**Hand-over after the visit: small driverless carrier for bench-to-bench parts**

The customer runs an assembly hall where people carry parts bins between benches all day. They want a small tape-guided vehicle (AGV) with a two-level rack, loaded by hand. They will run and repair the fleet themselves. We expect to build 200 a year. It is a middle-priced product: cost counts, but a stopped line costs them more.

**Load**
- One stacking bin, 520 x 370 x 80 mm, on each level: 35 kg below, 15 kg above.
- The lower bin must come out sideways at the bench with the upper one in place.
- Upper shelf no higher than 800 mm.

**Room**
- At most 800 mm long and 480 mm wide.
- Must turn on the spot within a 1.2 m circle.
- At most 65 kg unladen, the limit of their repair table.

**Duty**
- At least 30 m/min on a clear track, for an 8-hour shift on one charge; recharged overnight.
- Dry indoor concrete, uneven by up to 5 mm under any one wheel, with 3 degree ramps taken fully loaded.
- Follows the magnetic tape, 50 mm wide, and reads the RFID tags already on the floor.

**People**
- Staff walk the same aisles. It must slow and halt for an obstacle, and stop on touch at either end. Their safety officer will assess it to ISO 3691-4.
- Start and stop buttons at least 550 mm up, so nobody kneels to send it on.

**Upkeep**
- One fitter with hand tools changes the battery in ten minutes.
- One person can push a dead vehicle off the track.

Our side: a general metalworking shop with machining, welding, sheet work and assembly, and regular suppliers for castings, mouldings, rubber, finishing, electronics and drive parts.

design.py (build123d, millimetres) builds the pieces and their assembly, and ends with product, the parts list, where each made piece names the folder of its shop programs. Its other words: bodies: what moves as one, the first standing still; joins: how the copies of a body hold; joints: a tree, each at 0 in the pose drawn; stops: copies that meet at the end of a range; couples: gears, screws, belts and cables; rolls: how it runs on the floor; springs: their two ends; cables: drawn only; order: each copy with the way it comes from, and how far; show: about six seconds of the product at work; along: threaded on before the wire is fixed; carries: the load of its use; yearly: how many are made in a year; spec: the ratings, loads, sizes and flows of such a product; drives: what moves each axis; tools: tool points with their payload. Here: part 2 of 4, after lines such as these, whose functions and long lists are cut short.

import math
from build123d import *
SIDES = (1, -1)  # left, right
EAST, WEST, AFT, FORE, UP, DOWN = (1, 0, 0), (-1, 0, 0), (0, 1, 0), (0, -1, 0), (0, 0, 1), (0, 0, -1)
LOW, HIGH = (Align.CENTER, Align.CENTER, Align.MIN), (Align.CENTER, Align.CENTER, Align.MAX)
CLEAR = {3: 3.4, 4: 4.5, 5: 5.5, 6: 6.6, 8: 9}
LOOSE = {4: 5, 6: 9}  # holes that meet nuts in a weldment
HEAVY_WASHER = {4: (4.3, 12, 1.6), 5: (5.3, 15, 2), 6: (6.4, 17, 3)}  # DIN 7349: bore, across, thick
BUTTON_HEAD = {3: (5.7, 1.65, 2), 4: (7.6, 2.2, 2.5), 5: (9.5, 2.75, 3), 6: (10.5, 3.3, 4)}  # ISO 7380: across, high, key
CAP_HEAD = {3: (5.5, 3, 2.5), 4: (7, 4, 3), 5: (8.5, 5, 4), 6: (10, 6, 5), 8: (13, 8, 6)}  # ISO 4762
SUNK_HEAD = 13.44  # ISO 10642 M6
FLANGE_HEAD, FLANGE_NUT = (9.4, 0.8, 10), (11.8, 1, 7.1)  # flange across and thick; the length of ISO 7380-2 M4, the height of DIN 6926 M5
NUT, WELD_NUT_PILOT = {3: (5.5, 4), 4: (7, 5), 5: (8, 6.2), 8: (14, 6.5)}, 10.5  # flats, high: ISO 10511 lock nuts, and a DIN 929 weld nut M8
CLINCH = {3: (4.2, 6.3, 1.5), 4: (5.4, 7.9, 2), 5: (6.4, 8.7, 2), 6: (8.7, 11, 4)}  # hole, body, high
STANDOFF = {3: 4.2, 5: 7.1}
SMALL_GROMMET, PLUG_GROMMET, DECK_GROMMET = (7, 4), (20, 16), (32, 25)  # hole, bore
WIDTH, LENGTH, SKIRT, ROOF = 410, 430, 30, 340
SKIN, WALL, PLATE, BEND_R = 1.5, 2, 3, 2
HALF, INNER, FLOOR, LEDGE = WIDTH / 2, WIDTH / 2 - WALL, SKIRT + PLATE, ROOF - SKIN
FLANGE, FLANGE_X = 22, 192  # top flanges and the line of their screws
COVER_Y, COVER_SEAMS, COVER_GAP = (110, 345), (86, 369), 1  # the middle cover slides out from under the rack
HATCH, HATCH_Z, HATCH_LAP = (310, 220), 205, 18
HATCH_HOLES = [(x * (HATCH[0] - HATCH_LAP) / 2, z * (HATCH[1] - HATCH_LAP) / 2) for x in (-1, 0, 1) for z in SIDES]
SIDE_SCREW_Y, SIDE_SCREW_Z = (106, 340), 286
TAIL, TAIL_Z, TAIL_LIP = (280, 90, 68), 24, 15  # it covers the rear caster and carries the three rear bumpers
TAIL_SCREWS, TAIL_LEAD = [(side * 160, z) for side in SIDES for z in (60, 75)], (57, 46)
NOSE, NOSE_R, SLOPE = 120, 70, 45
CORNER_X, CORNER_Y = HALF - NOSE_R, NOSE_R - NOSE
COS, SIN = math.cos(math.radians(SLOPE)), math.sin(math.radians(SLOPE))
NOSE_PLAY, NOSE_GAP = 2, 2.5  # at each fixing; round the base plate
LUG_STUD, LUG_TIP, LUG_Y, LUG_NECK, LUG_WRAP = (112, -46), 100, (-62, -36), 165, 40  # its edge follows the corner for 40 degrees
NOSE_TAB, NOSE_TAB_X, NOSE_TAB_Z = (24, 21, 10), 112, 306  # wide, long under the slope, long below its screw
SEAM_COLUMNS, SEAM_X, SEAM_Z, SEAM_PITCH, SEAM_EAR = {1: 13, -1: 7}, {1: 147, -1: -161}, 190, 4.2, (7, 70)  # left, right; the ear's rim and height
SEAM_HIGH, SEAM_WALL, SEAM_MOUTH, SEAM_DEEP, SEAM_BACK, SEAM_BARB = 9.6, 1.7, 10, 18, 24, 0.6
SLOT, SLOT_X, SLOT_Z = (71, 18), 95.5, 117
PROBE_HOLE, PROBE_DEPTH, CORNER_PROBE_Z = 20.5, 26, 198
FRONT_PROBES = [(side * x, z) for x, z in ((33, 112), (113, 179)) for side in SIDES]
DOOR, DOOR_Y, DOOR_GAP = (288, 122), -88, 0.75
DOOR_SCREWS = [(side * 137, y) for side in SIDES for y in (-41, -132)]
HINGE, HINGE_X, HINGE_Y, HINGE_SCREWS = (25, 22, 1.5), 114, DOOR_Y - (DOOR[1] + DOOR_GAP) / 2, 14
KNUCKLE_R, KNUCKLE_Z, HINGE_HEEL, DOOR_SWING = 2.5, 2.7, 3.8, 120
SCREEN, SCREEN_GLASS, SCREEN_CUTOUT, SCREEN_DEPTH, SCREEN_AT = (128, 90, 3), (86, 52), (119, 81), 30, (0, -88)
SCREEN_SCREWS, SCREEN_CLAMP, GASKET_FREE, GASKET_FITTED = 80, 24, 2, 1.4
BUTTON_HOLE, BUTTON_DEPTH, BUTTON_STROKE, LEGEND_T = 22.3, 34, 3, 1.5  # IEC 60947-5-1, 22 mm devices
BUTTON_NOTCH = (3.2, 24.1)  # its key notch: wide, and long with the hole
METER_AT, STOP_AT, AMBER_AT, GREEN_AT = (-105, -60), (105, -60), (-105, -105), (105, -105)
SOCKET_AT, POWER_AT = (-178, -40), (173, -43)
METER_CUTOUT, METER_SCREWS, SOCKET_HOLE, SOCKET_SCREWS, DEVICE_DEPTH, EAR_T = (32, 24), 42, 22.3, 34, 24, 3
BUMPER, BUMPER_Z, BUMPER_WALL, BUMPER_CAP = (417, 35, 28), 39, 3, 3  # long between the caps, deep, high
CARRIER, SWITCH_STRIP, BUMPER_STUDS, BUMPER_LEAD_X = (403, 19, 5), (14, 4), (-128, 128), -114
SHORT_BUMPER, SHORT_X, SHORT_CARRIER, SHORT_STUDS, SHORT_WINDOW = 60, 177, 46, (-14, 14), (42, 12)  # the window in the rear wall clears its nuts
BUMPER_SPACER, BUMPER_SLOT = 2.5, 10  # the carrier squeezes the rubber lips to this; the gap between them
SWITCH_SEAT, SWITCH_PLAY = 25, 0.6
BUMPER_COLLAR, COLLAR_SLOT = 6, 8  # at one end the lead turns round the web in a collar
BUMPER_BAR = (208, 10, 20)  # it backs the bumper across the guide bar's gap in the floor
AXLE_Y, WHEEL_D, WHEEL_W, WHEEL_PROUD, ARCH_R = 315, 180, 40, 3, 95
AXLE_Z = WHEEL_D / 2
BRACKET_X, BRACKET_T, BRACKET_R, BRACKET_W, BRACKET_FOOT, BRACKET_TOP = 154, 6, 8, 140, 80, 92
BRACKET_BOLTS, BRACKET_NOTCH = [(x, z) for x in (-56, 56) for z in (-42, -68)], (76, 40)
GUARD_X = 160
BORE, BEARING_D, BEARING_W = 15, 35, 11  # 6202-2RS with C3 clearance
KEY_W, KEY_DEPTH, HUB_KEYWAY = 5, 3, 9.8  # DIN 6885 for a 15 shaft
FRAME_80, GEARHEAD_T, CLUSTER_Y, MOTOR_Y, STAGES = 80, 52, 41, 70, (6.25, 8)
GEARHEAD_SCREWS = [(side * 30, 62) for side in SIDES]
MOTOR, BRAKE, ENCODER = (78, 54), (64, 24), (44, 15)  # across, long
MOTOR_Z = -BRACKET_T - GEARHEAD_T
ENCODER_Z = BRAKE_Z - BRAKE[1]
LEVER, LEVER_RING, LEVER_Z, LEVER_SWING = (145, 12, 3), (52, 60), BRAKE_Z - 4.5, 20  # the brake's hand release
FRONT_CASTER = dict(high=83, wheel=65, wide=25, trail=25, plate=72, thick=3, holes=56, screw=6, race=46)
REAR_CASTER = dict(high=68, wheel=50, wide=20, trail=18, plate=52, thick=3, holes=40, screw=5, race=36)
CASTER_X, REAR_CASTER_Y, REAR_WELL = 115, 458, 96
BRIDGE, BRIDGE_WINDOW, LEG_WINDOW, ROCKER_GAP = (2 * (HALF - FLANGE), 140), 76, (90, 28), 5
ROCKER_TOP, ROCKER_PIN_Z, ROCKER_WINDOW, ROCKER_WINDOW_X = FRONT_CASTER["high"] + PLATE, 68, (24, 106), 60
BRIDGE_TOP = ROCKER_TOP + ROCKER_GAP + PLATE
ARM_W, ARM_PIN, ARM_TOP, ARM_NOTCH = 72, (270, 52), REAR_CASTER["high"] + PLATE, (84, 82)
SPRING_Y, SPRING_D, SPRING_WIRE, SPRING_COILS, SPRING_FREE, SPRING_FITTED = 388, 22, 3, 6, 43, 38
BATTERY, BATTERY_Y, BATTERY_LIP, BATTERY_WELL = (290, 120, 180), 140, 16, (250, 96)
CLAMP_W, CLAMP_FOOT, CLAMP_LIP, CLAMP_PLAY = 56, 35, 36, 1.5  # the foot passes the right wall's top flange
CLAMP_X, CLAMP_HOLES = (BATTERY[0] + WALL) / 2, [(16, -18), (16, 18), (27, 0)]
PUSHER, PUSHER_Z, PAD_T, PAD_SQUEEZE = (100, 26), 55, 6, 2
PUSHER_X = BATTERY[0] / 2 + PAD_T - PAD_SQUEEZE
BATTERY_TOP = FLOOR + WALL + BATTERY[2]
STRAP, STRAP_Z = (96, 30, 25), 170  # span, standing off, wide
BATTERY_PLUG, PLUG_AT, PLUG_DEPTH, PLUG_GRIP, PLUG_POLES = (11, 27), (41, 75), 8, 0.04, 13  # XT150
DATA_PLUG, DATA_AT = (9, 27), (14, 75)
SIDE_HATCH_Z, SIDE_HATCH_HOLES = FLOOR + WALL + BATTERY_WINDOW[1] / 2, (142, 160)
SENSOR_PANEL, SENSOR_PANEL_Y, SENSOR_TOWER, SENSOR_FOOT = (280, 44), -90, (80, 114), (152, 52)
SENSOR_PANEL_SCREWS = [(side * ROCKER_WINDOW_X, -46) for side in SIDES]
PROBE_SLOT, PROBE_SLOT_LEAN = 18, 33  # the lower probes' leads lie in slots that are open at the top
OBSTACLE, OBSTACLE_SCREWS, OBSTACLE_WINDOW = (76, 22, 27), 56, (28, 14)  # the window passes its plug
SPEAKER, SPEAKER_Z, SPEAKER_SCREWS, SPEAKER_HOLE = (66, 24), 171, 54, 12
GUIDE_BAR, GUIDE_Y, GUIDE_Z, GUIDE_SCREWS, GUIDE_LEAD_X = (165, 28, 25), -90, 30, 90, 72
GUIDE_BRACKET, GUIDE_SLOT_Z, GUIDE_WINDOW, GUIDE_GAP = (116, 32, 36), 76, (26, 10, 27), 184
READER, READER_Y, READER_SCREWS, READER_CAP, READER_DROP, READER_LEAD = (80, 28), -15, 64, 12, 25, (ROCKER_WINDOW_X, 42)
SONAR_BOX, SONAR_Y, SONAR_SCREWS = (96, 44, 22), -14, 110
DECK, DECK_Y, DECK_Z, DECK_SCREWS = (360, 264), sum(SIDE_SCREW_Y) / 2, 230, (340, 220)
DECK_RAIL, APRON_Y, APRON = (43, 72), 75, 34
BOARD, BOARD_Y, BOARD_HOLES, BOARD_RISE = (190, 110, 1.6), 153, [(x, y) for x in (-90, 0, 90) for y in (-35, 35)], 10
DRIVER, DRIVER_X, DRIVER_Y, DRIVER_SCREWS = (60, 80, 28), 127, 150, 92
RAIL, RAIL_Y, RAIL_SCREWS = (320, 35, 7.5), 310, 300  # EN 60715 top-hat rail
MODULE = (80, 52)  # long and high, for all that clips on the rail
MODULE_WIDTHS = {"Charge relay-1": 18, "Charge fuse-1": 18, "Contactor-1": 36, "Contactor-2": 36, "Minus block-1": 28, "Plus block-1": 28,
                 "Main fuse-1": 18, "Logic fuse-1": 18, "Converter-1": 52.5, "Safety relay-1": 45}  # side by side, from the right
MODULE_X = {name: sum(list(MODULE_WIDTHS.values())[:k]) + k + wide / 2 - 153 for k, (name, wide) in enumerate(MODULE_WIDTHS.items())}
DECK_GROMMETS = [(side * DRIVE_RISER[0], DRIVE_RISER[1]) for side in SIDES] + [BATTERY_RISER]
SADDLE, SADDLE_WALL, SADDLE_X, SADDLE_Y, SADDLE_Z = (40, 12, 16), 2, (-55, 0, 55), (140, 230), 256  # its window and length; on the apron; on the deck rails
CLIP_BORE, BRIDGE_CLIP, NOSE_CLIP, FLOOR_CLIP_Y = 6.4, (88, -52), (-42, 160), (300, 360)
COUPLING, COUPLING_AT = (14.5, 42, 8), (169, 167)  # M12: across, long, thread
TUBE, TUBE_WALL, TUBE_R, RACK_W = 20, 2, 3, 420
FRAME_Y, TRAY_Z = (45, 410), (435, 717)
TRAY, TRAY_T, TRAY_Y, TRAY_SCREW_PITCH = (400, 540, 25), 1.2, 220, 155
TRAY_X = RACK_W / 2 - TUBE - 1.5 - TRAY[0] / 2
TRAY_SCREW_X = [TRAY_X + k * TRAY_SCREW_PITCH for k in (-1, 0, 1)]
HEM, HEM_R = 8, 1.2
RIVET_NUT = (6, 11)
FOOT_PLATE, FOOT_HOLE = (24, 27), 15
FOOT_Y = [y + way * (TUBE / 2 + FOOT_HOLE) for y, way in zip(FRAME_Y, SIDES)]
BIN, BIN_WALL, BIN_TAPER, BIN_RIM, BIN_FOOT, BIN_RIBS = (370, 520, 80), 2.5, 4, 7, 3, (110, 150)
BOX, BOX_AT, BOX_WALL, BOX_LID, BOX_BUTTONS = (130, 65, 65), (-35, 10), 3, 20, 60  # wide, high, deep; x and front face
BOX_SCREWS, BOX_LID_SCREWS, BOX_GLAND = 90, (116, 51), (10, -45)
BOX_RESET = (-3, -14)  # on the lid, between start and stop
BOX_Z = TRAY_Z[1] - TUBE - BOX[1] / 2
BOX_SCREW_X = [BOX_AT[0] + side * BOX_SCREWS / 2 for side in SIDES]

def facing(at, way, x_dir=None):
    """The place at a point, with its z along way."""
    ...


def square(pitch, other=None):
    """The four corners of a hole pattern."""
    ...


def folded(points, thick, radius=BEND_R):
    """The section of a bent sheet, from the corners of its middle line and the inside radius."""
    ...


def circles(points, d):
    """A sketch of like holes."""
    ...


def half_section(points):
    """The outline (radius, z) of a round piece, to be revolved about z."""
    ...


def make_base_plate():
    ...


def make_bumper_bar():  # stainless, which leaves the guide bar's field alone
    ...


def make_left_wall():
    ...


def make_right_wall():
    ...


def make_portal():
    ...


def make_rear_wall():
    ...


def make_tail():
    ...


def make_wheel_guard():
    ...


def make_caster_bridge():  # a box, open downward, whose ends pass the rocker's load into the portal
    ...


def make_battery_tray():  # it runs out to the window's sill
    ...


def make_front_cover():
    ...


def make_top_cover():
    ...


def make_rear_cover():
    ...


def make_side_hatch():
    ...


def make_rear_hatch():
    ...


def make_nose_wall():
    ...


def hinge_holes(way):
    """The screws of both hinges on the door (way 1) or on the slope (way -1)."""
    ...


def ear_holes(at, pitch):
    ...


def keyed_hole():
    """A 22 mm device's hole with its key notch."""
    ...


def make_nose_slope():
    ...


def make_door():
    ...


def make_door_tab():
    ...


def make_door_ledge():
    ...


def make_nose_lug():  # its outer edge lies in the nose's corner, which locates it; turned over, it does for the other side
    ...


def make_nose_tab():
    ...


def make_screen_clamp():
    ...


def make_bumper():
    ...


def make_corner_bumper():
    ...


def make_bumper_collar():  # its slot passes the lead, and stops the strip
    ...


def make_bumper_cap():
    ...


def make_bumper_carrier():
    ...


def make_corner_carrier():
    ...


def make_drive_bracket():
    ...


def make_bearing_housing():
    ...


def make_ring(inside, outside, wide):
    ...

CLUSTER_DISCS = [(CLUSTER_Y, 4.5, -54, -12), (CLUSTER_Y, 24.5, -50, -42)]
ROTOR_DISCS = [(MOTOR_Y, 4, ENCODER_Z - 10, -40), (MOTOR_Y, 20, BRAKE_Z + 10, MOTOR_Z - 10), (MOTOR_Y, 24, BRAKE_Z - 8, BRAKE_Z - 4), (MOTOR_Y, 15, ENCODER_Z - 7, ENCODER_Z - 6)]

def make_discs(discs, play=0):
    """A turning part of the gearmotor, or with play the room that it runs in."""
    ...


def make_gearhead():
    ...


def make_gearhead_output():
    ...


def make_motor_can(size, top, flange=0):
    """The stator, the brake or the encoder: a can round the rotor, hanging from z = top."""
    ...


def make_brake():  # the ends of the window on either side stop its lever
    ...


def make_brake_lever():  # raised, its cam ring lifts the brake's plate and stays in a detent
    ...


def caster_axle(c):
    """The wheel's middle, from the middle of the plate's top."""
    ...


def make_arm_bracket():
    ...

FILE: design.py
# ---------------------------------------------------------------- battery, deck and sensors

def make_battery():
    with BuildPart() as battery:
        Box(*BATTERY, align=LOW)
        fillet(battery.edges(), 5)
        with Locations(facing((BATTERY[0] / 2, *PLUG_AT), EAST, AFT)), GridLocations(PLUG_POLES, 0, 2, 1):
            Hole((BATTERY_PLUG[0] - PLUG_GRIP) / 2, PLUG_DEPTH)
        with Locations(facing((BATTERY[0] / 2, *DATA_AT), EAST)):
            Hole((DATA_PLUG[0] - PLUG_GRIP) / 2, PLUG_DEPTH)
    return battery.part


def make_battery_strap():
    span, off, wide = STRAP
    with BuildPart() as strap:
        extrude(folded([(0, -span / 2), (off, -span / 2), (off, span / 2), (0, span / 2)], WALL, 12), wide / 2, both=True)
    return strap.part


def make_plug(size):  # of the battery's two, one is male and one female, so that the poles can't be swapped; drawn alike
    with BuildPart() as plug:
        Cylinder(size[0] / 2, size[1], align=LOW)
        chamfer(plug.edges().filter_by(GeomType.CIRCLE), 0.5)
    return plug.part


def make_battery_clamp():
    top = BATTERY_TOP - FLOOR + CLAMP_PLAY + WALL / 2
    with BuildPart() as clamp:
        extrude(Plane.XZ * folded([(-CLAMP_LIP, top), (0, top), (0, WALL / 2), (CLAMP_FOOT, WALL / 2)], WALL), CLAMP_W / 2, both=True)
        extrude(circles(CLAMP_HOLES, CLEAR[5]), WALL, mode=Mode.SUBTRACT)
    return clamp.part


def make_battery_pusher():
    leg, reach = (PUSHER[0] - SKIN) / 2, HALF - PUSHER_X
    with BuildPart() as pusher:
        extrude(folded([(reach, -leg), (SKIN / 2, -leg), (SKIN / 2, leg), (reach, leg)], SKIN), PUSHER[1] / 2, both=True)
    return pusher.part


def make_battery_pad():
    with BuildPart() as pad:
        with BuildSketch():
            RectangleRounded(PUSHER[0] - 10, PUSHER[1] - 4, 3)
        extrude(amount=PAD_T)
    return pad.part


def make_deck_rail():
    with BuildPart() as rail:
        extrude(Plane.XZ * folded([(-DECK_RAIL[0], -WALL / 2), (-WALL / 2, -WALL / 2), (-WALL / 2, DECK_RAIL[1])], WALL), DECK[1] / 2, both=True)
        extrude(circles([(DECK_SCREWS[0] / 2 - INNER, side * DECK_SCREWS[1] / 2) for side in SIDES], CLINCH[4][0]), -WALL, mode=Mode.SUBTRACT)
        extrude(Plane.YZ * circles([(y - DECK_Y, SIDE_SCREW_Z - DECK_Z + WALL) for y in SIDE_SCREW_Y], CLINCH[4][0]), -WALL, mode=Mode.SUBTRACT)
    return rail.part


def make_deck():
    apron = APRON_Y + WALL / 2 - DECK_Y
    with BuildPart() as deck:
        extrude(Plane.YZ * folded([(apron, -APRON), (apron, -WALL / 2), (DECK[1] / 2, -WALL / 2)], WALL), DECK[0] / 2, both=True)
        fillet(deck.edges().filter_by(Axis.Z).group_by(Axis.Y)[-1], 5)
        with BuildSketch():
            add(circles(square(*DECK_SCREWS), LOOSE[4]))
            with Locations((0, -DECK_Y)):
                add(circles(BOARD_POSTS, STANDOFF[3]))
                add(circles(DRIVER_FEET + RAIL_FEET, CLINCH[4][0]))
                add(circles(DECK_GROMMETS, DECK_GROMMET[0]))
        extrude(amount=-WALL, mode=Mode.SUBTRACT)
    return deck.part


def make_controller():
    with BuildPart() as board:
        with BuildSketch():
            RectangleRounded(*BOARD[:2], 3)
            add(circles(BOARD_HOLES, 3.2), mode=Mode.SUBTRACT)
        extrude(amount=BOARD[2])
    return board.part


def make_motor_driver():
    with BuildPart() as driver:
        Box(DRIVER[0], DRIVER_SCREWS + 10, PLATE, align=LOW)
        Box(*DRIVER, align=LOW)
        with Locations((0, -DRIVER[1] / 8, DRIVER[2])), GridLocations(7, 0, 7, 1):  # cooling fins
            Box(4, DRIVER[1] / 2, 10, mode=Mode.SUBTRACT)
        with GridLocations(0, DRIVER_SCREWS, 1, 2):
            Hole(CLEAR[4] / 2)
    return driver.part


def make_din_rail():
    with BuildPart() as rail:
        half = [(13, 0.5), (13, RAIL[2] - 0.5), (RAIL[1] / 2, RAIL[2] - 0.5)]
        extrude(Plane.YZ * folded([(-y, z) for y, z in half[::-1]] + half, 1, 0.8), RAIL[0] / 2, both=True)
        with GridLocations(RAIL_SCREWS, 0, 2, 1):
            Hole(CLEAR[4] / 2)
    return rail.part


def make_module(wide):
    """A device whose foot hooks under the rail's lips; z = 0 is the rail's top."""
    with BuildPart() as module:
        with Locations((0, 0, -4)):
            Box(wide, MODULE[0], MODULE[1] + 4, align=LOW)
        with Locations((0, 0, MODULE[1])):
            Box(wide, 30, 8, align=LOW)
        Box(wide, RAIL[1], 1, align=HIGH, mode=Mode.SUBTRACT)
        Box(wide, RAIL[1] - 1.4, 4, align=HIGH, mode=Mode.SUBTRACT)
    return module.part


def make_sensor_panel():
    face = Plane((0, 0, -BRIDGE_TOP), EAST, FORE)
    with BuildPart() as panel:
        extrude(Plane.YZ * folded([(SENSOR_FOOT[1], WALL / 2), (WALL / 2, WALL / 2), (WALL / 2, SENSOR_PANEL[1])], WALL), SENSOR_FOOT[0] / 2, both=True)
        with BuildSketch(Plane.XZ):
            with Locations((0, WALL + BEND_R + 4)):
                RectangleRounded(SENSOR_PANEL[0], SENSOR_PANEL[1] - WALL - BEND_R - 4, 3, align=(Align.CENTER, Align.MIN))
                RectangleRounded(SENSOR_TOWER[0], SENSOR_TOWER[1] - WALL - BEND_R - 4, 3, align=(Align.CENTER, Align.MIN))
        extrude(amount=-WALL)
        with BuildSketch(face):
            for side, probe in zip(SIDES, FRONT_PROBES):
                SlotCenterPoint(Vector(probe) + Vector(0, SENSOR_PANEL[1] / 2).rotate(Axis.Z, -side * PROBE_SLOT_LEAN), probe, PROBE_SLOT)
            with Locations(*ear_holes((0, SLOT_Z), 2 * SLOT_X)):
                SlotOverall(*OBSTACLE_WINDOW)
            add(circles([(0, SPEAKER_Z)], SPEAKER_HOLE))
            add(circles(SPEAKER_FEET, CLEAR[4]))
            with Locations(*OBSTACLE_FEET):
                SlotOverall(CLEAR[4] + 4, CLEAR[4], rotation=90)
        extrude(amount=-WALL, mode=Mode.SUBTRACT)
        extrude(circles([(x, y - SENSOR_PANEL_Y) for x, y in SENSOR_PANEL_SCREWS], CLEAR[4]), WALL, mode=Mode.SUBTRACT)
    return panel.part


def make_obstacle_sensor():
    with BuildPart() as sensor:
        Box(*OBSTACLE, align=LOW)
        fillet(sensor.edges().filter_by(Axis.Z), 3)
        with Locations(facing((0, 0, 0), DOWN, EAST)), GridLocations(OBSTACLE_SCREWS, 0, 2, 1):
            Hole(2, 10)
    return sensor.part


def make_speaker():
    with BuildPart() as speaker:
        Box(SPEAKER[0], SPEAKER[0], SPEAKER[1], align=LOW)
        fillet(speaker.edges().filter_by(Axis.Z), 5)
        with Locations((0, 0, SPEAKER[1])):
            Cone(10, 28, 8, align=HIGH, mode=Mode.SUBTRACT)
        with Locations(facing((0, 0, 0), DOWN, EAST)), Locations(*square(SPEAKER_SCREWS)):
            Hole(2, 10)
    return speaker.part


def make_guide_sensor():
    with BuildPart() as bar:
        Box(*GUIDE_BAR, align=HIGH)
        chamfer(bar.edges().filter_by(Axis.X), 1.5)
        with GridLocations(GUIDE_SCREWS, 0, 2, 1):
            Hole(2, 8)
    return bar.part


def make_guide_bracket():
    with BuildPart() as bracket:
        extrude(Plane.YZ * folded([(-GUIDE_BRACKET[1], WALL / 2), (-WALL / 2, WALL / 2), (-WALL / 2, GUIDE_BRACKET[2])], WALL), GUIDE_BRACKET[0] / 2, both=True)
        extrude(circles(ear_holes((0, GUIDE_Y + BRIDGE[1] / 2), GUIDE_SCREWS), CLEAR[4]), WALL, mode=Mode.SUBTRACT)
        with BuildSketch(Plane.XZ):
            with Locations(*ear_holes((0, GUIDE_SLOT_Z - GUIDE_Z - GUIDE_BAR[2]), GUIDE_SCREWS)):
                SlotOverall(CLEAR[4] + 10, CLEAR[4], rotation=90)
        extrude(amount=WALL, mode=Mode.SUBTRACT)
        Box(*GUIDE_WINDOW, align=(Align.CENTER, Align.MAX, Align.MIN), mode=Mode.SUBTRACT)  # room for the rocker's pin
    return bracket.part


def make_tag_reader():
    with BuildPart() as reader:
        Box(READER[0], READER[0], READER[1], align=HIGH)
        fillet(reader.edges().filter_by(Axis.Z), 8)
        with Locations(facing((0, READER[0] / 2, -READER[1] / 2), AFT)):
            Cylinder(10, 8, align=LOW)
        with Locations(*square(READER_SCREWS)):
            Hole(CLEAR[5] / 2)
    return reader.part


def make_reader_face():
    with BuildPart() as face:
        with BuildSketch():
            Rectangle(READER[0], READER[0])
            with Locations(*square(READER[0])):
                RectangleRounded(32, 32, 7, mode=Mode.SUBTRACT)
        extrude(amount=-READER_CAP)
    return face.part


def make_sonar_box():
    with BuildPart() as box:
        Box(*SONAR_BOX, align=LOW)
        fillet(box.edges().filter_by(Axis.Z), 4)
        Box(SONAR_SCREWS + 10, 16, WALL, align=LOW)
        with GridLocations(SONAR_SCREWS, 0, 2, 1):
            Hole(CLEAR[4] / 2)
    return box.part


def make_probe():
    with BuildPart() as probe:
        Cylinder(12, 2, align=LOW)
        chamfer(probe.edges().group_by(Axis.Z)[-1], 1)
        Cylinder(10, PROBE_DEPTH, align=HIGH)
    return probe.part


# ---------------------------------------------------------------- panel devices: z = 0 is the face that they sit on

def make_ring_nut(thread):
    with BuildPart() as nut:
        with BuildSketch():
            RegularPolygon(thread / 2 + 2.5, 8, major_radius=False)
            Circle(thread / 2, mode=Mode.SUBTRACT)
        extrude(amount=-4)
    return nut.part


def make_switch_body():
    with BuildPart() as body:
        Cylinder(14.5, 8, align=LOW)
        chamfer(body.edges().group_by(Axis.Z)[-1], 1)
        Cylinder(11, 20, align=HIGH)
        Cylinder(9.5, BUTTON_DEPTH, align=HIGH)
        with Locations((0, 0, 8)):
            CounterBoreHole(10, 12.6, BUTTON_STROKE, 2 * BUTTON_STROKE)
    return body.part


def make_power_switch():
    with BuildPart() as body:
        add(make_switch_body())
        Box(BUTTON_NOTCH[0] - 0.4, 12.6, LEGEND_T + SKIN - 0.2, align=(Align.CENTER, Align.MIN, Align.MAX))  # its key
    return body.part


def make_button_cap():
    with BuildPart() as cap:
        with Locations((0, 0, 5)):
            Cylinder(9.95, 4, align=LOW)
        with Locations((0, 0, 8)):
            Cylinder(12.5, 4, align=LOW)
        fillet(cap.edges().group_by(Axis.Z)[-1], 2)
    return cap.part


def make_mushroom():
    with BuildPart() as head:
        with Locations((0, 0, 16)):
            Cylinder(20, 10, align=LOW)
        fillet(head.edges().group_by(Axis.Z)[-1], 6)
        with Locations((0, 0, 5)):
            Cylinder(9.95, 11, align=LOW)
    return head.part


def make_power_knob():
    with BuildPart() as knob:
        with Locations((0, 0, 5)):
            Cylinder(9.95, 8, align=LOW)
            Box(5, 18, 14, align=LOW)
        fillet(knob.edges().group_by(Axis.Z)[-1], 2)
    return knob.part


def make_legend_plate():
    with BuildPart() as plate:
        with BuildSketch():
            with Locations((0, -7.5)):
                RectangleRounded(30, 45, 3)
            add(keyed_hole(), mode=Mode.SUBTRACT)
        extrude(amount=LEGEND_T)
    return plate.part


def make_legend_insert():
    with BuildPart() as insert:
        with Locations((0, -22, LEGEND_T)):
            Box(22, 10, 1, align=LOW)
    return insert.part


def make_reset_button():
    with BuildPart() as button:
        Cylinder(4.5, 2, align=LOW)
        Cylinder(3, 5, align=LOW)
        Cylinder(3.5, DEVICE_DEPTH, align=HIGH)
    return button.part


def make_touchscreen():
    with BuildPart() as screen:
        Box(*SCREEN, align=LOW)
        fillet(screen.edges().filter_by(Axis.Z), 3)
        chamfer(screen.edges().group_by(Axis.Z)[-1], 1)
        Box(SCREEN_CUTOUT[0] - 1, SCREEN_CUTOUT[1] - 1, SCREEN_DEPTH, align=HIGH)
        with Locations((0, 0, SCREEN[2])):
            Box(*SCREEN_GLASS, 2, align=HIGH, mode=Mode.SUBTRACT)
        with Locations(facing((0, 0, -SCREEN_DEPTH), DOWN, EAST)), GridLocations(SCREEN_SCREWS, 0, 2, 1):
            Hole(2, 10)
    return screen.part


def make_screen_gasket():
    with BuildPart() as gasket:
        with BuildSketch():
            RectangleRounded(SCREEN[0] - 1, SCREEN[1] - 1, 3)
            Rectangle(*SCREEN_CUTOUT, mode=Mode.SUBTRACT)
        extrude(amount=-GASKET_FREE)
    return gasket.part


def make_screen_glass():
    with BuildPart() as glass:
        with Locations((0, 0, SCREEN[2] - 2)):
            Box(*SCREEN_GLASS, 1, align=LOW)
    return glass.part


def eared_flange(long, flat, wide, screws):
    """A six-sided flange with a screw hole at each end."""
    with BuildSketch() as flange:
        Polygon((long / 2, 0), (flat / 2, wide / 2), (-flat / 2, wide / 2), (-long / 2, 0), (-flat / 2, -wide / 2), (flat / 2, -wide / 2), align=None)
        fillet(flange.vertices(), 5)
        add(circles(ear_holes((0, 0), screws), CLEAR[3]), mode=Mode.SUBTRACT)
    return flange.sketch


def make_battery_meter():
    with BuildPart() as meter:
        extrude(eared_flange(53, 34, 31, METER_SCREWS), EAR_T)
        Box(METER_CUTOUT[0] - 1, METER_CUTOUT[1] - 1, DEVICE_DEPTH, align=HIGH)
        Box(28, 18, EAR_T + 1.5, align=LOW)
    return meter.part


def make_charge_socket():
    with BuildPart() as socket:
        extrude(eared_flange(46, 20, 30, SOCKET_SCREWS), EAR_T)
        Cylinder(11, DEVICE_DEPTH, align=HIGH)
        Cylinder(13, 10, align=LOW)  # its dust cap
        fillet(socket.edges().group_by(Axis.Z)[-1], 2)
    return socket.part


def hinge_leaf(way, knuckles):
    """A leaf on the door (way 1) or on the slope (way -1), with its knuckles as (x, long); z = 0 is the axis."""
    with BuildPart() as leaf:
        with Locations((0, way * (HINGE[1] / 2 + KNUCKLE_Z) / 2, -KNUCKLE_Z)):
            Box(HINGE[0], HINGE[1] / 2 - KNUCKLE_Z, HINGE[2], align=LOW)
        for x, long in knuckles:
            with Locations((x, 0, 0)):
                Cylinder(KNUCKLE_R, long, rotation=(0, 90, 0))
            with Locations((x, way * KNUCKLE_Z / 2, -KNUCKLE_Z)):
                Box(long, KNUCKLE_Z, HINGE[2], align=LOW)
        with Locations(*ear_holes((0, way * HINGE_SCREWS / 2), HINGE_SCREWS)):
            Hole(CLEAR[3] / 2)
    return leaf.part


def make_hinge():
    with BuildPart() as hinge:
        add(hinge_leaf(-1, [(side * 3 * HINGE[0] / 8, HINGE[0] / 4) for side in SIDES]))
        Box(HINGE[0] / 2, 2 * HINGE_HEEL + 0.4, HINGE[1], mode=Mode.SUBTRACT)
        Cylinder(KNUCKLE_R / 2, HINGE[0], rotation=(0, 90, 0))
    return hinge.part


def make_hinge_leaf():
    with BuildPart() as leaf:
        add(hinge_leaf(1, [(0, HINGE[0] / 2 - 0.2)]))
        with Locations(Rot(-DOOR_SWING, 0, 0)):  # the heel that stops it
            Box(8, HINGE_HEEL, KNUCKLE_Z, align=(Align.CENTER, Align.MAX, Align.MAX))
        Cylinder(KNUCKLE_R / 2 + 0.03, HINGE[0], rotation=(0, 90, 0), mode=Mode.SUBTRACT)
    return leaf.part


def make_switch_strip(length):
    with BuildPart() as strip:
        Box(length - BUMPER_COLLAR, *SWITCH_STRIP, align=LOW)
    return strip.part


# ---------------------------------------------------------------- rack

def tube(length, mitres):
    """Square tube along x about its middle; an end with a mitre (1, else 0) is cut back at 45 degrees toward +z."""
    with BuildPart() as bar:
        with BuildSketch(Plane.YZ):
            RectangleRounded(TUBE, TUBE, TUBE_R)
            RectangleRounded(TUBE - 2 * TUBE_WALL, TUBE - 2 * TUBE_WALL, TUBE_R - TUBE_WALL, mode=Mode.SUBTRACT)
        extrude(amount=length / 2, both=True)
        for end, mitre in zip((-1, 1), mitres):
            if mitre:
                split(bisect_by=Plane((end * (length - TUBE) / 2, 0, 0), z_dir=(end, 0, 1)), keep=Keep.BOTTOM)
    return bar.part


LEG_LENGTH, POST_HEIGHT, LOWER_ARM, UPPER_ARM = TRAY_Z[0] - ROOF, TRAY_Z[1] - ROOF, RACK_W - TUBE, 370
UPPER_X, RAIL_LENGTH = (RACK_W - UPPER_ARM) / 2 - TUBE, FRAME_Y[1] - FRAME_Y[0] - TUBE


def make_rack_foot():
    return tube(RACK_W, (1, 1))


def make_rack_leg():
    return tube(LEG_LENGTH, (1, 1))


def make_rack_post():
    return tube(POST_HEIGHT, (1, 0))


def make_rack_rail():
    return tube(RAIL_LENGTH, (0, 0))


# The arms lie turned over about x, so the face that carries the tray is their -z.
def make_lower_arm():
    with BuildPart() as arm:
        add(tube(LOWER_ARM, (1, 0)))
        extrude(circles([(x + TUBE / 2, 0) for x in TRAY_SCREW_X], RIVET_NUT[0]), -TUBE, mode=Mode.SUBTRACT)
    return arm.part


def make_upper_arm():
    with BuildPart() as arm:
        add(tube(UPPER_ARM, (0, 0)))
        extrude(circles([(x - UPPER_X, 0) for x in TRAY_SCREW_X], RIVET_NUT[0]), -TUBE, mode=Mode.SUBTRACT)
    return arm.part


def make_box_arm():
    with BuildPart() as arm:
        add(make_upper_arm())
        extrude(circles([(x - UPPER_X, 0) for x in BOX_SCREW_X], CLEAR[4]), TUBE, mode=Mode.SUBTRACT)
        extrude(circles([(x - UPPER_X, 0) for x in BOX_SCREW_X], CLEAR[8]), -TUBE, mode=Mode.SUBTRACT)  # for the screw heads
    return arm.part


def make_tube_plug():
    with BuildPart() as plug:
        Box(TUBE, TUBE, 3, align=LOW)
        fillet(plug.edges().filter_by(Axis.Z), TUBE_R)
        with BuildSketch():
            RectangleRounded(TUBE - 2 * TUBE_WALL, TUBE - 2 * TUBE_WALL, TUBE_R - TUBE_WALL)
            Rectangle(TUBE - 7, TUBE - 7, mode=Mode.SUBTRACT)
        extrude(amount=-10)
    return plug.part


def make_foot_plate():
    with BuildPart() as plate:
        with BuildSketch() as outline:
            Rectangle(*FOOT_PLATE, align=(Align.CENTER, Align.MIN))
            fillet(outline.vertices().group_by(Axis.Y)[-1], 6)
            add(circles([(0, FOOT_HOLE)], LOOSE[6]), mode=Mode.SUBTRACT)
        extrude(amount=PLATE)
    return plate.part


def make_tray():
    inset, relief, hem = TRAY_T + BEND_R, 2.5, HEM_R + TRAY_T / 2
    high = TRAY[2] - HEM_R - TRAY_T
    with BuildPart() as tray:
        for plane, span, run in ((Plane.XZ, *TRAY[:2]), (Plane.YZ, *TRAY[1::-1])):
            rim = (span - TRAY_T) / 2
            extrude(plane * folded([(-rim, high), (-rim, TRAY_T / 2), (rim, TRAY_T / 2), (rim, high)], TRAY_T), run / 2 - inset - relief, both=True)
            with BuildSketch(plane):  # the rims run on past the bends to close the corners
                with Locations((-rim, inset + relief), (rim, inset + relief)):
                    Rectangle(TRAY_T, high - inset - relief, align=(Align.CENTER, Align.MIN))
            extrude(amount=run / 2 - TRAY_T - 0.3, both=True)
            with BuildSketch(plane):  # hems, turned inward
                with BuildLine():
                    CenterArc((rim - hem, high), hem, 0, 180)
                    Line((rim - 2 * hem, high), (rim - 2 * hem, TRAY[2] - HEM))
                trace(line_width=TRAY_T)
                mirror(about=Plane.YZ)
            extrude(amount=run / 2 - 2 * (TRAY_T + HEM_R) - 0.5, both=True)
        extrude(circles([(x - TRAY_X, y - TRAY_Y) for x in TRAY_SCREW_X for y in FRAME_Y], LOOSE[4]), TRAY_T, mode=Mode.SUBTRACT)
    return tray.part


def make_bin():
    wide, long, high = BIN
    with BuildPart() as bin_:
        for wall, mode in ((0, Mode.ADD), (BIN_WALL, Mode.SUBTRACT)):
            for z, inset in ((BIN_FOOT + wall, BIN_RIM + BIN_TAPER + wall), (high, BIN_RIM + wall)):
                with BuildSketch(Plane.XY.offset(z)):
                    RectangleRounded(wide - 2 * inset, long - 2 * inset, 8 - wall)
            loft(mode=mode)
        for z, thick, outer, inner in ((high - 4, 4, 0, BIN_RIM + 1), (BIN_FOOT, 3, 2, BIN_RIM + BIN_TAPER + 1), (0, BIN_FOOT, 14, 18)):  # rim, lower band, foot
            with BuildSketch(Plane.XY.offset(z)):
                RectangleRounded(wide - 2 * outer, long - 2 * outer, 10)
                RectangleRounded(wide - 2 * inner, long - 2 * inner, 7, mode=Mode.SUBTRACT)
            extrude(amount=thick)
        for plane, span, run, pitch in ((Plane.YZ, long, wide, BIN_RIBS[0]), (Plane.XZ, wide, long, BIN_RIBS[1])):
            for at in (-run / 2 + 22, -pitch / 2, pitch / 2, run / 2 - 22):
                with BuildSketch(plane.offset(at)):
                    root = span / 2 - BIN_RIM - 1
                    Polygon((root - BIN_TAPER, BIN_FOOT + 1), (span / 2 - 3, BIN_FOOT + 1), (span / 2 - 1, high - 1), (root, high - 1), align=None)
                    mirror(about=Plane.YZ)
                extrude(amount=BIN_WALL / 2, both=True)
    return bin_.part


def box_shell(start, end, floor):
    """Part of the button box between two depths behind its face, closed at z = floor, with a boss in each corner."""
    with BuildPart() as shell:
        with BuildSketch(Plane.XY.offset(start)):
            RectangleRounded(*BOX[:2], 5)
            RectangleRounded(BOX[0] - 2 * BOX_WALL, BOX[1] - 2 * BOX_WALL, 2, mode=Mode.SUBTRACT)
            add(circles(square(*BOX_LID_SCREWS), 10))
        extrude(amount=end - start)
        with BuildSketch(Plane.XY.offset(floor)):
            RectangleRounded(*BOX[:2], 5)
        extrude(amount=BOX_WALL)
    return shell.part


def make_box_lid():
    with BuildPart() as lid:
        add(box_shell(-BOX_LID, 0, -BOX_WALL))
        fillet(lid.edges().group_by(Axis.Z)[-1], 2)
        with GridLocations(BOX_BUTTONS, 0, 2, 1):
            Hole(BUTTON_HOLE / 2)
        with Locations(BOX_RESET):
            Hole(3.6)
        with Locations(*square(*BOX_LID_SCREWS)):
            CounterBoreHole(CLEAR[3] / 2, 3.1, BOX_LID - 6)
    return lid.part


def make_button_box():
    with BuildPart() as box:
        add(box_shell(-BOX[2], -BOX_LID, -BOX[2]))
        with Locations(*[facing((x - BOX_AT[0], BOX[1] / 2, BOX_AT[1] - FRAME_Y[0]), AFT) for x in BOX_SCREW_X]):
            Cylinder(5, 9, align=HIGH)
            Hole(2, 9)
        with Locations(facing((BOX[0] / 2, *BOX_GLAND), EAST)):
            Hole(6.1, BOX_WALL)
        with Locations((0, 0, -BOX_LID)), Locations(*square(*BOX_LID_SCREWS)):
            Hole(1.5, 9)
    return box.part


def make_gland():
    with BuildPart() as gland:
        with BuildSketch():
            RegularPolygon(7.5, 6, major_radius=False)
        extrude(amount=3.5)
        revolve(half_section([(0, -8), (6, -8), (6, 5.5), (8.3, 5.5), (8.3, 17), (6, 22), (0, 22)]), Axis.Z)
        Hole(3.25)
    return gland.part


def clip_eye(bore):
    """How high the middle of a clip's eye stands over its foot."""
    return bore / 2 + 1.8


def make_cable_clip(bore):
    with BuildPart() as clip:
        with BuildSketch(Plane.YZ):
            Rectangle(bore + 7, 1.5, align=(Align.CENTER, Align.MIN))
            with Locations((0, clip_eye(bore))):
                Circle(bore / 2 + 1.3)
                Circle(bore / 2, mode=Mode.SUBTRACT)
        extrude(amount=4, both=True)
    return clip.part


def make_wire_saddle():
    with BuildPart() as saddle:
        with BuildSketch(Plane.XZ):
            with Locations((0, SADDLE[1] / 2 + SADDLE_WALL)):
                Rectangle(SADDLE[0] + 2 * SADDLE_WALL, SADDLE[1] + 2 * SADDLE_WALL)
                RectangleRounded(*SADDLE[:2], 2, mode=Mode.SUBTRACT)
        extrude(amount=SADDLE[2] / 2, both=True)
    return saddle.part


def make_rack_plug():
    with BuildPart() as plug:
        Cylinder(COUPLING[0] / 2, COUPLING[1], align=LOW)
        chamfer(plug.edges().group_by(Axis.Z)[-1], 3)
        Cylinder(6, COUPLING[2], align=HIGH)
    return plug.part


def make_rack_socket():
    with BuildPart() as socket:
        Cylinder(COUPLING[0] / 2, COUPLING[1], align=HIGH)
        chamfer(socket.edges().group_by(Axis.Z)[0], 3)
        Hole(6, COUPLING[2] + 2)
    return socket.part


def seam_wide(side):
    """The width of a seam plug's nose."""
    return SEAM_COLUMNS[side] * SEAM_PITCH + 1


def seam_cutout(side):
    return seam_wide(side) + 2 * SEAM_WALL + 4.4, SEAM_HIGH + 2 * SEAM_WALL + 0.4

def make_seam_socket(side):
    """It snaps into the portal, whose front face is z = 0, by a wing at each end; a ramp on its top catches the plug's latch."""
    half, top, (cut_wide, cut_high) = seam_wide(side) / 2 + SEAM_WALL, SEAM_HIGH / 2 + SEAM_WALL, seam_cutout(side)
    wing, behind_sheet = cut_wide / 2 - 0.1, -WALL - 0.1
    with BuildPart() as socket:
        with Locations((0, 0, -SEAM_DEEP)):
            Box(2 * half, 2 * top, SEAM_DEEP + SEAM_MOUTH, align=LOW)
        Box(cut_wide + 5, cut_high + 5, 2, align=LOW)
        Box(cut_wide - 0.2, cut_high - 0.2, 1.5, align=HIGH)
        with BuildSketch(Plane.XZ):
            Polygon((half, -SEAM_DEEP), (wing, -SEAM_DEEP), (wing, behind_sheet - 4), (wing + SEAM_BARB, behind_sheet), (wing - 1, behind_sheet),
                    (wing - 1, 3 - SEAM_DEEP), (half, 3 - SEAM_DEEP), align=None)
            mirror(about=Plane.YZ)
        extrude(amount=3, both=True)
        with BuildSketch(Plane.YZ):
            Polygon((top, SEAM_MOUTH - 4), (top + SEAM_BARB, SEAM_MOUTH - 4), (top, SEAM_MOUTH - 1), align=None)
        extrude(amount=2, both=True)
        Box(seam_wide(side) + 0.2, SEAM_HIGH + 0.2, SEAM_MOUTH, align=LOW, mode=Mode.SUBTRACT)
        with Locations((SEAM_PITCH, -SEAM_HIGH / 2, 0)):  # the key's groove
            Box(2.2, 1.8, SEAM_MOUTH, align=LOW, mode=Mode.SUBTRACT)
    return socket.part


def make_seam_plug(side):
    top, hook = SEAM_HIGH / 2 + SEAM_WALL, SEAM_MOUTH - 4.1
    arm = top + SEAM_BARB + 0.2
    with BuildPart() as plug:
        Box(seam_wide(side), SEAM_HIGH, SEAM_BACK, align=LOW)
        chamfer(plug.edges().group_by(Axis.Z)[0], 0.6)
        with Locations((SEAM_PITCH, -SEAM_HIGH / 2, 1)):  # its key
            Box(2, 1.6, SEAM_MOUTH - 1, align=LOW)
        with BuildSketch(Plane.YZ):  # its latch
            Polygon((0, SEAM_BACK - 3), (arm, SEAM_BACK - 3), (arm, hook), (top + 0.1, hook), (arm, hook - 3), (arm + 1.2, hook - 3), (arm + 1.2, SEAM_BACK), (0, SEAM_BACK), align=None)
        extrude(amount=3, both=True)
    return plug.part


# ---------------------------------------------------------------- fasteners

def make_screw(heads, d, length):
    across, high, key = heads[d]
    with BuildPart() as screw:
        if heads is BUTTON_HEAD:
            with BuildSketch(Plane.XZ):
                with BuildLine():
                    Polyline((0.4 * d, high), (0, high), (0, 0), (across / 2, 0), (across / 2, 0.15 * high))
                    RadiusArc((0.4 * d, high), (across / 2, 0.15 * high), across / 2)
                make_face()
            revolve(axis=Axis.Z)
        else:
            Cylinder(across / 2, high, align=LOW)
        Cylinder(d / 2, length, align=HIGH)
        chamfer(screw.edges().group_by(Axis.Z)[0], 0.1 * d)
        with BuildSketch(Plane.XY.offset(high)):
            RegularPolygon(key / 2, 6, major_radius=False)
        extrude(amount=-0.55 * high, mode=Mode.SUBTRACT)
    return screw.part


def make_wheel_screw():
    with BuildPart() as screw:
        revolve(half_section([(0, 0), (SUNK_HEAD / 2, 0), (3, 3 - SUNK_HEAD / 2), (3, -19.4), (2.4, -20), (0, -20)]), Axis.Z)
        with BuildSketch():
            RegularPolygon(2, 6, major_radius=False)
        extrude(amount=-2.5, mode=Mode.SUBTRACT)
    return screw.part


def make_nose_screw():  # its flange sits on the washer that spans the tab's wide hole
    with BuildPart() as screw:
        add(make_screw(BUTTON_HEAD, 4, FLANGE_HEAD[2]))
        Cylinder(FLANGE_HEAD[0] / 2, FLANGE_HEAD[1], align=LOW)
    return screw.part


def make_lug_nut():  # its flange sits on the washer that spans the lug's fork
    with BuildPart() as nut:
        with BuildSketch():
            RegularPolygon(NUT[5][0] / 2, 6, major_radius=False)
        extrude(amount=FLANGE_NUT[2])
        Cylinder(FLANGE_NUT[0] / 2, FLANGE_NUT[1], align=LOW)
        Hole(2.5)
    return nut.part


def make_nut(d):
    with BuildPart() as nut:
        with BuildSketch():
            RegularPolygon(NUT[d][0] / 2, 6, major_radius=False)
            Circle(d / 2, mode=Mode.SUBTRACT)
        extrude(amount=NUT[d][1])
    return nut.part


def make_weld_nut():
    with BuildPart() as nut:
        add(make_nut(8))
        Cylinder(WELD_NUT_PILOT / 2 - 0.1, 0.9, align=HIGH)
        Hole(4)
    return nut.part


def make_clinch_nut(d):
    hole, body, high = CLINCH[d]
    with BuildPart() as nut:
        Cylinder(body / 2, high, align=LOW)
        Cylinder(hole / 2, 0.9, align=HIGH)
        Hole(d / 2)
    return nut.part


def make_stud(d, length):
    with BuildPart() as stud:
        Cylinder(d / 2, length, align=LOW)
        chamfer(stud.edges().group_by(Axis.Z)[-1], 0.6)
    return stud.part


def make_grommet(sheet, hole, clear, sleeve=0):
    bore, neck, lip = clear / 2, hole / 2, hole / 2 + 0.8
    with BuildPart() as grommet:
        revolve(half_section([(bore, 2), (neck + 1, 2), (neck + 2, 0), (neck, 0), (neck, -sheet), (lip, -sheet), (neck - 0.5, -sheet - 2), (bore, -sheet - 2)]), Axis.Z)
        if sleeve:
            with Locations((0, 0, -sheet - sleeve)):
                add(make_ring(clear, hole - 1, sleeve))
    return grommet.part


# ---------------------------------------------------------------- places

PANEL = facing((0, 0, ROOF), (0, -SIN, COS), EAST)
OUT, IN = (0, -SIN, COS), (0, SIN, -COS)
DRIVES = [facing((side * BRACKET_X, AXLE_Y, AXLE_Z), (side, 0, 0), (0, side, 0)) for side in SIDES]
FRONT_CASTERS = [Pos(side * CASTER_X, 0, FRONT_CASTER["high"]) for side in SIDES]
REAR_MOUNT = Pos(0, REAR_CASTER_Y, REAR_CASTER["high"])
ROCKER_PIVOT, ARM_PIVOT = facing((0, 0, ROCKER_PIN_Z), AFT, DOWN), facing((0, *ARM_PIN), EAST, DOWN)
BUMPERS = [facing((0, -NOSE, BUMPER_Z), FORE, EAST), facing((0, LENGTH + TAIL[1], BUMPER_Z), AFT, WEST)]
SHORT_BUMPERS = [facing((side * SHORT_X, LENGTH + WALL, BUMPER_Z), AFT, (side, 0, 0)) for side in SIDES]
# Each bumper: place, length, studs, lead, and the sheet that it sits on; its collar lies toward -x
EDGES = [*[(place, BUMPER[0], BUMPER_STUDS, BUMPER_LEAD_X, sheet) for place, sheet in zip(BUMPERS, (SKIN, WALL))], *[(place, SHORT_BUMPER, SHORT_STUDS, 0, WALL) for place in SHORT_BUMPERS]]
SEAM_SOCKETS = {side: facing((SEAM_X[side], 0, SEAM_Z), FORE, EAST) for side in SIDES}
LUG_STUDS = ear_holes((0, LUG_STUD[1]), 2 * LUG_STUD[0])
LEVERS = [drive * Pos(0, MOTOR_Y, LEVER_Z) * Rot(0, 0, 90 - side * (90 + LEVER_SWING / 2)) for side, drive in zip(SIDES, DRIVES)]
BOX_FACE = facing((*BOX_AT, BOX_Z), FORE, EAST)
CORNER_WAYS = [(side * COS, -SIN, 0) for side in SIDES]
CORNER_PROBES = [facing((side * CORNER_X + NOSE_R * way[0], CORNER_Y + NOSE_R * way[1], CORNER_PROBE_Z), way) for side, way in zip(SIDES, CORNER_WAYS)]
PROBES = [facing((x, -NOSE, z), FORE) for x, z in FRONT_PROBES] + CORNER_PROBES
DRIVE_BOLTS = [(side * (BRACKET_X + z), AXLE_Y + x) for side in SIDES for x, z in BRACKET_BOLTS]
WELD_NUTS = [*DRIVE_BOLTS, (0, SPRING_Y)]
FOOT_SCREWS = [(side * FLANGE_X, y) for side in SIDES for y in FOOT_Y]
COVER_SCREWS = [(side * FLANGE_X, y) for side in SIDES for y in COVER_Y]
NOSE_SCREWS = [(side * NOSE_TAB_X, NOSE_TAB_Z) for side in SIDES]
CLAMP_SCREWS = [(-CLAMP_X - x, BATTERY_Y + y) for x, y in CLAMP_HOLES]
PLUGS = [facing((BATTERY[0] / 2 - PLUG_DEPTH, BATTERY_Y + PLUG_AT[0] + k * PLUG_POLES / 2, FLOOR + WALL + PLUG_AT[1]), EAST) for k in (-1, 1)]  # minus, plus
DATA_SOCKET = facing((BATTERY[0] / 2 - PLUG_DEPTH, BATTERY_Y + DATA_AT[0], FLOOR + WALL + DATA_AT[1]), EAST)
REAR_CASTER_SCREWS = [(x, REAR_CASTER_Y + y) for x, y in square(REAR_CASTER["holes"])]
CASTER_SCREWS = [(side * CASTER_X + x, y) for side in SIDES for x, y in square(FRONT_CASTER["holes"])]
READER_POSTS = [(x, READER_Y + y) for x, y in square(READER_SCREWS)]
SONAR_FEET = ear_holes((0, SONAR_Y), SONAR_SCREWS)
SPEAKER_FEET = [(x, SPEAKER_Z + z) for x, z in square(SPEAKER_SCREWS)]
OBSTACLE_FEET = [foot for side in SIDES for foot in ear_holes((side * SLOT_X, SLOT_Z), OBSTACLE_SCREWS)]
BOARD_POSTS = [(x, BOARD_Y + y) for x, y in BOARD_HOLES]
DRIVER_FEET = [(x, DRIVER_Y + y) for x, y in square(2 * DRIVER_X, DRIVER_SCREWS)]
RAIL_FEET = ear_holes((0, RAIL_Y), RAIL_SCREWS)
DECK_FEET = [(x, DECK_Y + y) for x, y in square(*DECK_SCREWS)]
TRAY_SCREWS = [(x, y, z) for y in FRAME_Y for z in TRAY_Z for x in TRAY_SCREW_X]
READER_Z, RAIL_TOP = ROCKER_TOP - READER_DROP, DECK_Z + RAIL[2]
CLIPS = [facing((135, FRAME_Y[0], TRAY_Z[1] - TUBE), DOWN, EAST), facing((RACK_W / 2 - TUBE / 2, FRAME_Y[0] - TUBE / 2, 490), FORE, UP),
         facing((*BRIDGE_CLIP, BRIDGE_TOP), UP, AFT), facing((SKIN - HALF, *NOSE_CLIP), EAST, UP),
         *[facing((side * TAIL_LEAD[0], y, FLOOR), UP, AFT) for side in SIDES for y in FLOOR_CLIP_Y]]
RACK_COUPLING = facing((*COUPLING_AT, DECK_Z + clip_eye(COUPLING[0])), FORE)


def on_panel(at, z=0, turn=0):
    return PANEL * Pos(*at, z) * Rot(0, 0, turn)


def under_panel(at, z):
    return on_panel(at, z) * Rot(180, 0, 0)


SWITCHES = [on_panel(at, LEGEND_T) for at in (AMBER_AT, GREEN_AT, STOP_AT, POWER_AT)] + [BOX_FACE * Pos(side * BOX_BUTTONS / 2, 0) for side in (-1, 1)]
LEGENDS = [on_panel(AMBER_AT), on_panel(GREEN_AT), on_panel(STOP_AT, turn=180), on_panel(POWER_AT)]
HINGES = [on_panel((side * HINGE_X, HINGE_Y), KNUCKLE_Z) for side in SIDES]
CLAMP_DEEP = SCREEN_DEPTH + SKIN - GASKET_FITTED
SADDLES = [under_panel(SCREEN_AT, -CLAMP_DEEP), *[facing((x, APRON_Y, DECK_Z - APRON + SADDLE[2] - 2), FORE, EAST) for x in SADDLE_X],
           *[facing((side * (INNER - WALL), y, SADDLE_Z), (-side, 0, 0), UP) for side in SIDES for y in SADDLE_Y]]
EARS = ear_holes(METER_AT, METER_SCREWS) + ear_holes(SOCKET_AT, SOCKET_SCREWS)

if __name__ == "__main__":
    m3x6, m4x8, m4x12, m5x8, m6x12, m6x16 = (make_screw(BUTTON_HEAD, *size) for size in ((3, 6), (4, 8), (4, 12), (5, 8), (6, 12), (6, 16)))
    m3x8, m3x10, m4x10 = (make_screw(BUTTON_HEAD, *size) for size in ((3, 8), (3, 10), (4, 10)))
    cap_screw = lambda d, length: make_screw(CAP_HEAD, d, length)
    clinch = {d: make_clinch_nut(d) for d in CLINCH}
    switch, button_cap, mushroom = make_switch_body(), make_button_cap(), make_mushroom()
    copies = lambda piece, places: [place * piece for place in places]
    in_drives = lambda piece, *places: [drive * place * piece for drive in DRIVES for place in places or [Pos()]]
    in_bumpers = lambda piece, places, at: [place * at * piece for place in places]
    on_studs = lambda piece, at: [place * Pos(x, 0, 0) * at(sheet) * piece for place, _, studs, _, sheet in EDGES for x in studs]
    bumper_end = lambda length, side: facing((side * length / 2, 0, 0), (side, 0, 0), (0, side, 0))
    rubber, strip = facing((BUMPER_COLLAR / 2, 0, 0), EAST, AFT), Pos(BUMPER_COLLAR / 2, 0, SWITCH_SEAT)
    on_pin = lambda pivot, span: [pivot * Rot(90 - 90 * side, 0, 0) * Pos(0, 0, span / 2) for side in SIDES]
    level = lambda piece, points, z, way=UP: [facing((x, y, z), way) * piece for x, y in points]
    upright = lambda piece, points, y, way: [facing((x, y, z), way) * piece for x, z in points]
    key_seat = lambda key: facing((0, BORE / 2 - KEY_DEPTH, key[1]), AFT, WEST)
    axle = lambda caster: Pos(caster_axle(caster)) * Rot(0, 90, 0)
    module = lambda name: Pos(MODULE_X[name], RAIL_Y, RAIL_TOP) * make_module(MODULE_WIDTHS[name])
    arm = lambda x, y, z: Pos(x, y, z - TUBE / 2) * Rot(180, 0, 0)
    deck_rails = [Pos(side * INNER, DECK_Y, DECK_Z - WALL) * Rot(0, 0, 90 - 90 * side) for side in SIDES]
    side_screws = [(side, y) for side in SIDES for y in SIDE_SCREW_Y]
    hatch_screws = [(x, HATCH_Z + z) for x, z in HATCH_HOLES]
    side_hatch = facing((HALF, BATTERY_Y, SIDE_HATCH_Z), EAST, AFT)
    screen = on_panel(SCREEN_AT, GASKET_FITTED)
    guide_screws = ear_holes((0, GUIDE_SLOT_Z), GUIDE_SCREWS)

    assembly = Compound(children=[
        Pos(0, 0, SKIRT) * make_base_plate(),  # Base plate-1
        Pos(HALF, 0, 0) * make_left_wall(),  # Left wall-1
        Pos(-HALF, 0, 0) * make_right_wall(),  # Right wall-1
        Pos(0, 0, 0) * make_portal(),  # Portal-1
        Pos(0, LENGTH, 0) * Rot(0, 0, 180) * make_rear_wall(),  # Rear wall-1
        *in_drives(make_wheel_guard(), Pos(0, 0, GUARD_X - BRACKET_X)),  # Wheel guard
        Pos(0, 0, BRIDGE_TOP) * make_caster_bridge(),  # Caster bridge-1
        Pos(0, BATTERY_Y, FLOOR) * make_battery_tray(),  # Battery tray-1
        Pos(0, SKIN + NOSE_GAP - NOSE + BUMPER_BAR[1] / 2, FLOOR + BUMPER_BAR[2] / 2) * make_bumper_bar(),  # Bumper bar-1
        Pos(0, ARM_PIN[0], FLOOR) * make_arm_bracket(),  # Arm bracket-1
        *level(make_weld_nut(), WELD_NUTS, SKIRT, DOWN),  # Weld nut
        Pos(0, 0, LEDGE) * make_front_cover(),  # Front cover-1
        Pos(0, 0, LEDGE) * make_top_cover(),  # Top cover-1
        Pos(0, 0, LEDGE) * make_rear_cover(),  # Rear cover-1
        *level(clinch[4], COVER_SCREWS, LEDGE - WALL, DOWN),  # Cover nut
        *level(m4x8, COVER_SCREWS, ROOF),  # Cover screw
        facing((0, LENGTH, HATCH_Z), AFT, WEST) * make_rear_hatch(),  # Rear hatch-1
        *upright(clinch[4], hatch_screws, LENGTH - WALL, FORE),  # Hatch nut
        *upright(m4x8, hatch_screws, LENGTH + SKIN, AFT),  # Hatch screw
        side_hatch * make_side_hatch(),  # Side hatch-1
        *copies(clinch[4], [side_hatch * facing((*at, -WALL), DOWN) for at in square(*SIDE_HATCH_HOLES)]),  # Side hatch nut
        *copies(m4x8, [side_hatch * Pos(*at, SKIN) for at in square(*SIDE_HATCH_HOLES)]),  # Side hatch screw
        Pos(0, LENGTH, TAIL_Z) * make_tail(),  # Tail-1
        *upright(clinch[5], TAIL_SCREWS, LENGTH - WALL, FORE),  # Tail nut
        *upright(m5x8, TAIL_SCREWS, LENGTH + WALL, AFT),  # Tail screw

        Pos(0, 0, 0) * make_nose_wall(),  # Nose wall-1
        PANEL * make_nose_slope(),  # Nose slope-1
        *copies(make_nose_lug(), [Pos(0, 0, BRIDGE_TOP + WALL / 2) * Rot(0, 90 - 90 * side, 0) for side in SIDES]),  # Nose lug
        *level(make_stud(5, 16), LUG_STUDS, BRIDGE_TOP - PLATE),  # Lug stud
        *level(make_ring(*HEAVY_WASHER[5]), LUG_STUDS, BRIDGE_TOP + WALL),  # Lug washer
        *level(make_lug_nut(), LUG_STUDS, BRIDGE_TOP + WALL + HEAVY_WASHER[5][2]),  # Lug nut
        *copies(make_nose_tab(), [Pos(x, 0, z) for x, z in NOSE_SCREWS]),  # Nose tab
        *upright(clinch[4], NOSE_SCREWS, WALL, AFT),  # Nose nut
        *upright(make_ring(*HEAVY_WASHER[4]), NOSE_SCREWS, -WALL, FORE),  # Nose washer
        *upright(make_nose_screw(), NOSE_SCREWS, -WALL - HEAVY_WASHER[4][2], FORE),  # Nose screw
        SEAM_SOCKETS[1] * make_seam_socket(1),  # Left seam socket-1
        SEAM_SOCKETS[1] * make_seam_plug(1),  # Left seam plug-1
        SEAM_SOCKETS[-1] * make_seam_socket(-1),  # Right seam socket-1
        SEAM_SOCKETS[-1] * make_seam_plug(-1),  # Right seam plug-1
        PANEL * make_door(),  # Door-1
        *copies(make_door_tab(), [on_panel(at, -SKIN, 180 * (at[0] < 0)) for at in DOOR_SCREWS]),  # Door tab
        *copies(make_door_ledge(), [on_panel((0, DOOR_Y + side * (DOOR[1] + DOOR_GAP) / 2), -SKIN) for side in SIDES]),  # Door ledge
        *copies(clinch[3], [under_panel(at, -2 * SKIN) for at in DOOR_SCREWS]),  # Door nut
        *copies(m3x6, [on_panel(at) for at in DOOR_SCREWS]),  # Door screw
        *copies(make_hinge(), HINGES),  # Hinge
        *copies(make_hinge_leaf(), HINGES),  # Hinge leaf
        *copies(m3x8, [on_panel(at, HINGE[2]) for at in hinge_holes(1) + hinge_holes(-1)]),  # Hinge screw
        *copies(make_nut(3), [under_panel(at, -SKIN) for at in hinge_holes(1)]),  # Hinge nut
        *copies(clinch[3], [under_panel(at, -SKIN) for at in hinge_holes(-1)]),  # Slope nut
        screen * make_touchscreen(),  # Touchscreen-1
        screen * make_screen_glass(),  # Screen glass-1
        screen * make_screen_gasket(),  # Screen gasket-1
        screen * make_screen_clamp(),  # Screen clamp-1
        *copies(m4x10, [under_panel(at, -CLAMP_DEEP) for at in ear_holes(SCREEN_AT, SCREEN_SCREWS)]),  # Screen screw
        on_panel(METER_AT) * make_battery_meter(),  # Battery meter-1
        on_panel(SOCKET_AT) * make_charge_socket(),  # Charge socket-1
        *copies(m3x10, [on_panel(at, EAR_T) for at in EARS]),  # Ear screw
        *copies(make_nut(3), [under_panel(at, -SKIN) for at in EARS]),  # Ear nut
        SWITCHES[0] * switch,  # Amber button-1
        SWITCHES[0] * button_cap,  # Amber cap-1
        *copies(switch, [SWITCHES[1], SWITCHES[4]]),  # Start button
        *copies(button_cap, [SWITCHES[1], SWITCHES[4]]),  # Start cap
        *copies(switch, [SWITCHES[2], SWITCHES[5]]),  # Stop button
        *copies(mushroom, [SWITCHES[2], SWITCHES[5]]),  # Stop mushroom
        SWITCHES[3] * make_power_switch(),  # Power switch-1
        SWITCHES[3] * make_power_knob(),  # Power knob-1
        *copies(make_ring_nut(22), [place * Pos(0, 0, -BOX_WALL) for place in SWITCHES]),  # Switch nut
        *copies(make_legend_plate(), LEGENDS),  # Legend plate
        *copies(make_legend_insert(), LEGENDS),  # Legend insert
        BOX_FACE * Pos(*BOX_RESET, 0) * make_reset_button(),  # Reset button-1
        BOX_FACE * Pos(*BOX_RESET, -BOX_WALL) * make_ring_nut(7),  # Reset nut-1
        *copies(make_probe(), PROBES),  # Probe
        *copies(make_ring_nut(20), [place * Pos(0, 0, -SKIN - 1.35 * (place in CORNER_PROBES)) for place in PROBES]),  # Probe nut

        *in_bumpers(make_bumper(), BUMPERS, rubber),  # Bumper
        *in_bumpers(make_bumper_carrier(), BUMPERS, Pos(0, 0, BUMPER_SPACER)),  # Bumper carrier
        *in_bumpers(make_switch_strip(BUMPER[0]), BUMPERS, strip),  # Bumper switch
        *in_bumpers(make_corner_bumper(), SHORT_BUMPERS, rubber),  # Corner bumper
        *in_bumpers(make_corner_carrier(), SHORT_BUMPERS, Pos(0, 0, BUMPER_SPACER)),  # Corner carrier
        *in_bumpers(make_switch_strip(SHORT_BUMPER), SHORT_BUMPERS, strip),  # Corner switch
        *copies(make_bumper_collar(), [place * bumper_end(length - 2 * BUMPER_COLLAR, -1) for place, length, *_ in EDGES]),  # Bumper collar
        *copies(make_bumper_cap(), [place * bumper_end(length, side) for place, length, *_ in EDGES for side in SIDES]),  # Bumper cap
        *on_studs(make_stud(5, 18), lambda sheet: facing((0, 0, BUMPER_SPACER + CARRIER[2]), DOWN)),  # Bumper stud
        *on_studs(make_ring(5.3, 9, BUMPER_SPACER), lambda sheet: Pos()),  # Bumper spacer
        *on_studs(make_nut(5), lambda sheet: facing((0, 0, -sheet), DOWN, EAST)),  # Bumper nut

        *in_drives(make_drive_bracket()),  # Drive bracket
        *level(cap_screw(8, 16), DRIVE_BOLTS, FLOOR + BRACKET_T),  # Drive bolt
        *in_drives(make_gearhead()),  # Gearhead
        *in_drives(make_gearhead_output()),  # Gearhead output
        *in_drives(make_discs(CLUSTER_DISCS)),  # Gearhead cluster
        *in_drives(make_discs(ROTOR_DISCS)),  # Motor rotor
        *in_drives(make_motor_can(MOTOR, MOTOR_Z, 8)),  # Motor stator
        *in_drives(make_brake()),  # Brake
        *copies(make_brake_lever(), LEVERS),  # Brake lever
        *in_drives(make_motor_can(ENCODER, ENCODER_Z)),  # Encoder
        *in_drives(m6x16, *[Pos(*at) for at in GEARHEAD_SCREWS]),  # Gearhead screw
        *in_drives(make_bearing_housing()),  # Bearing housing
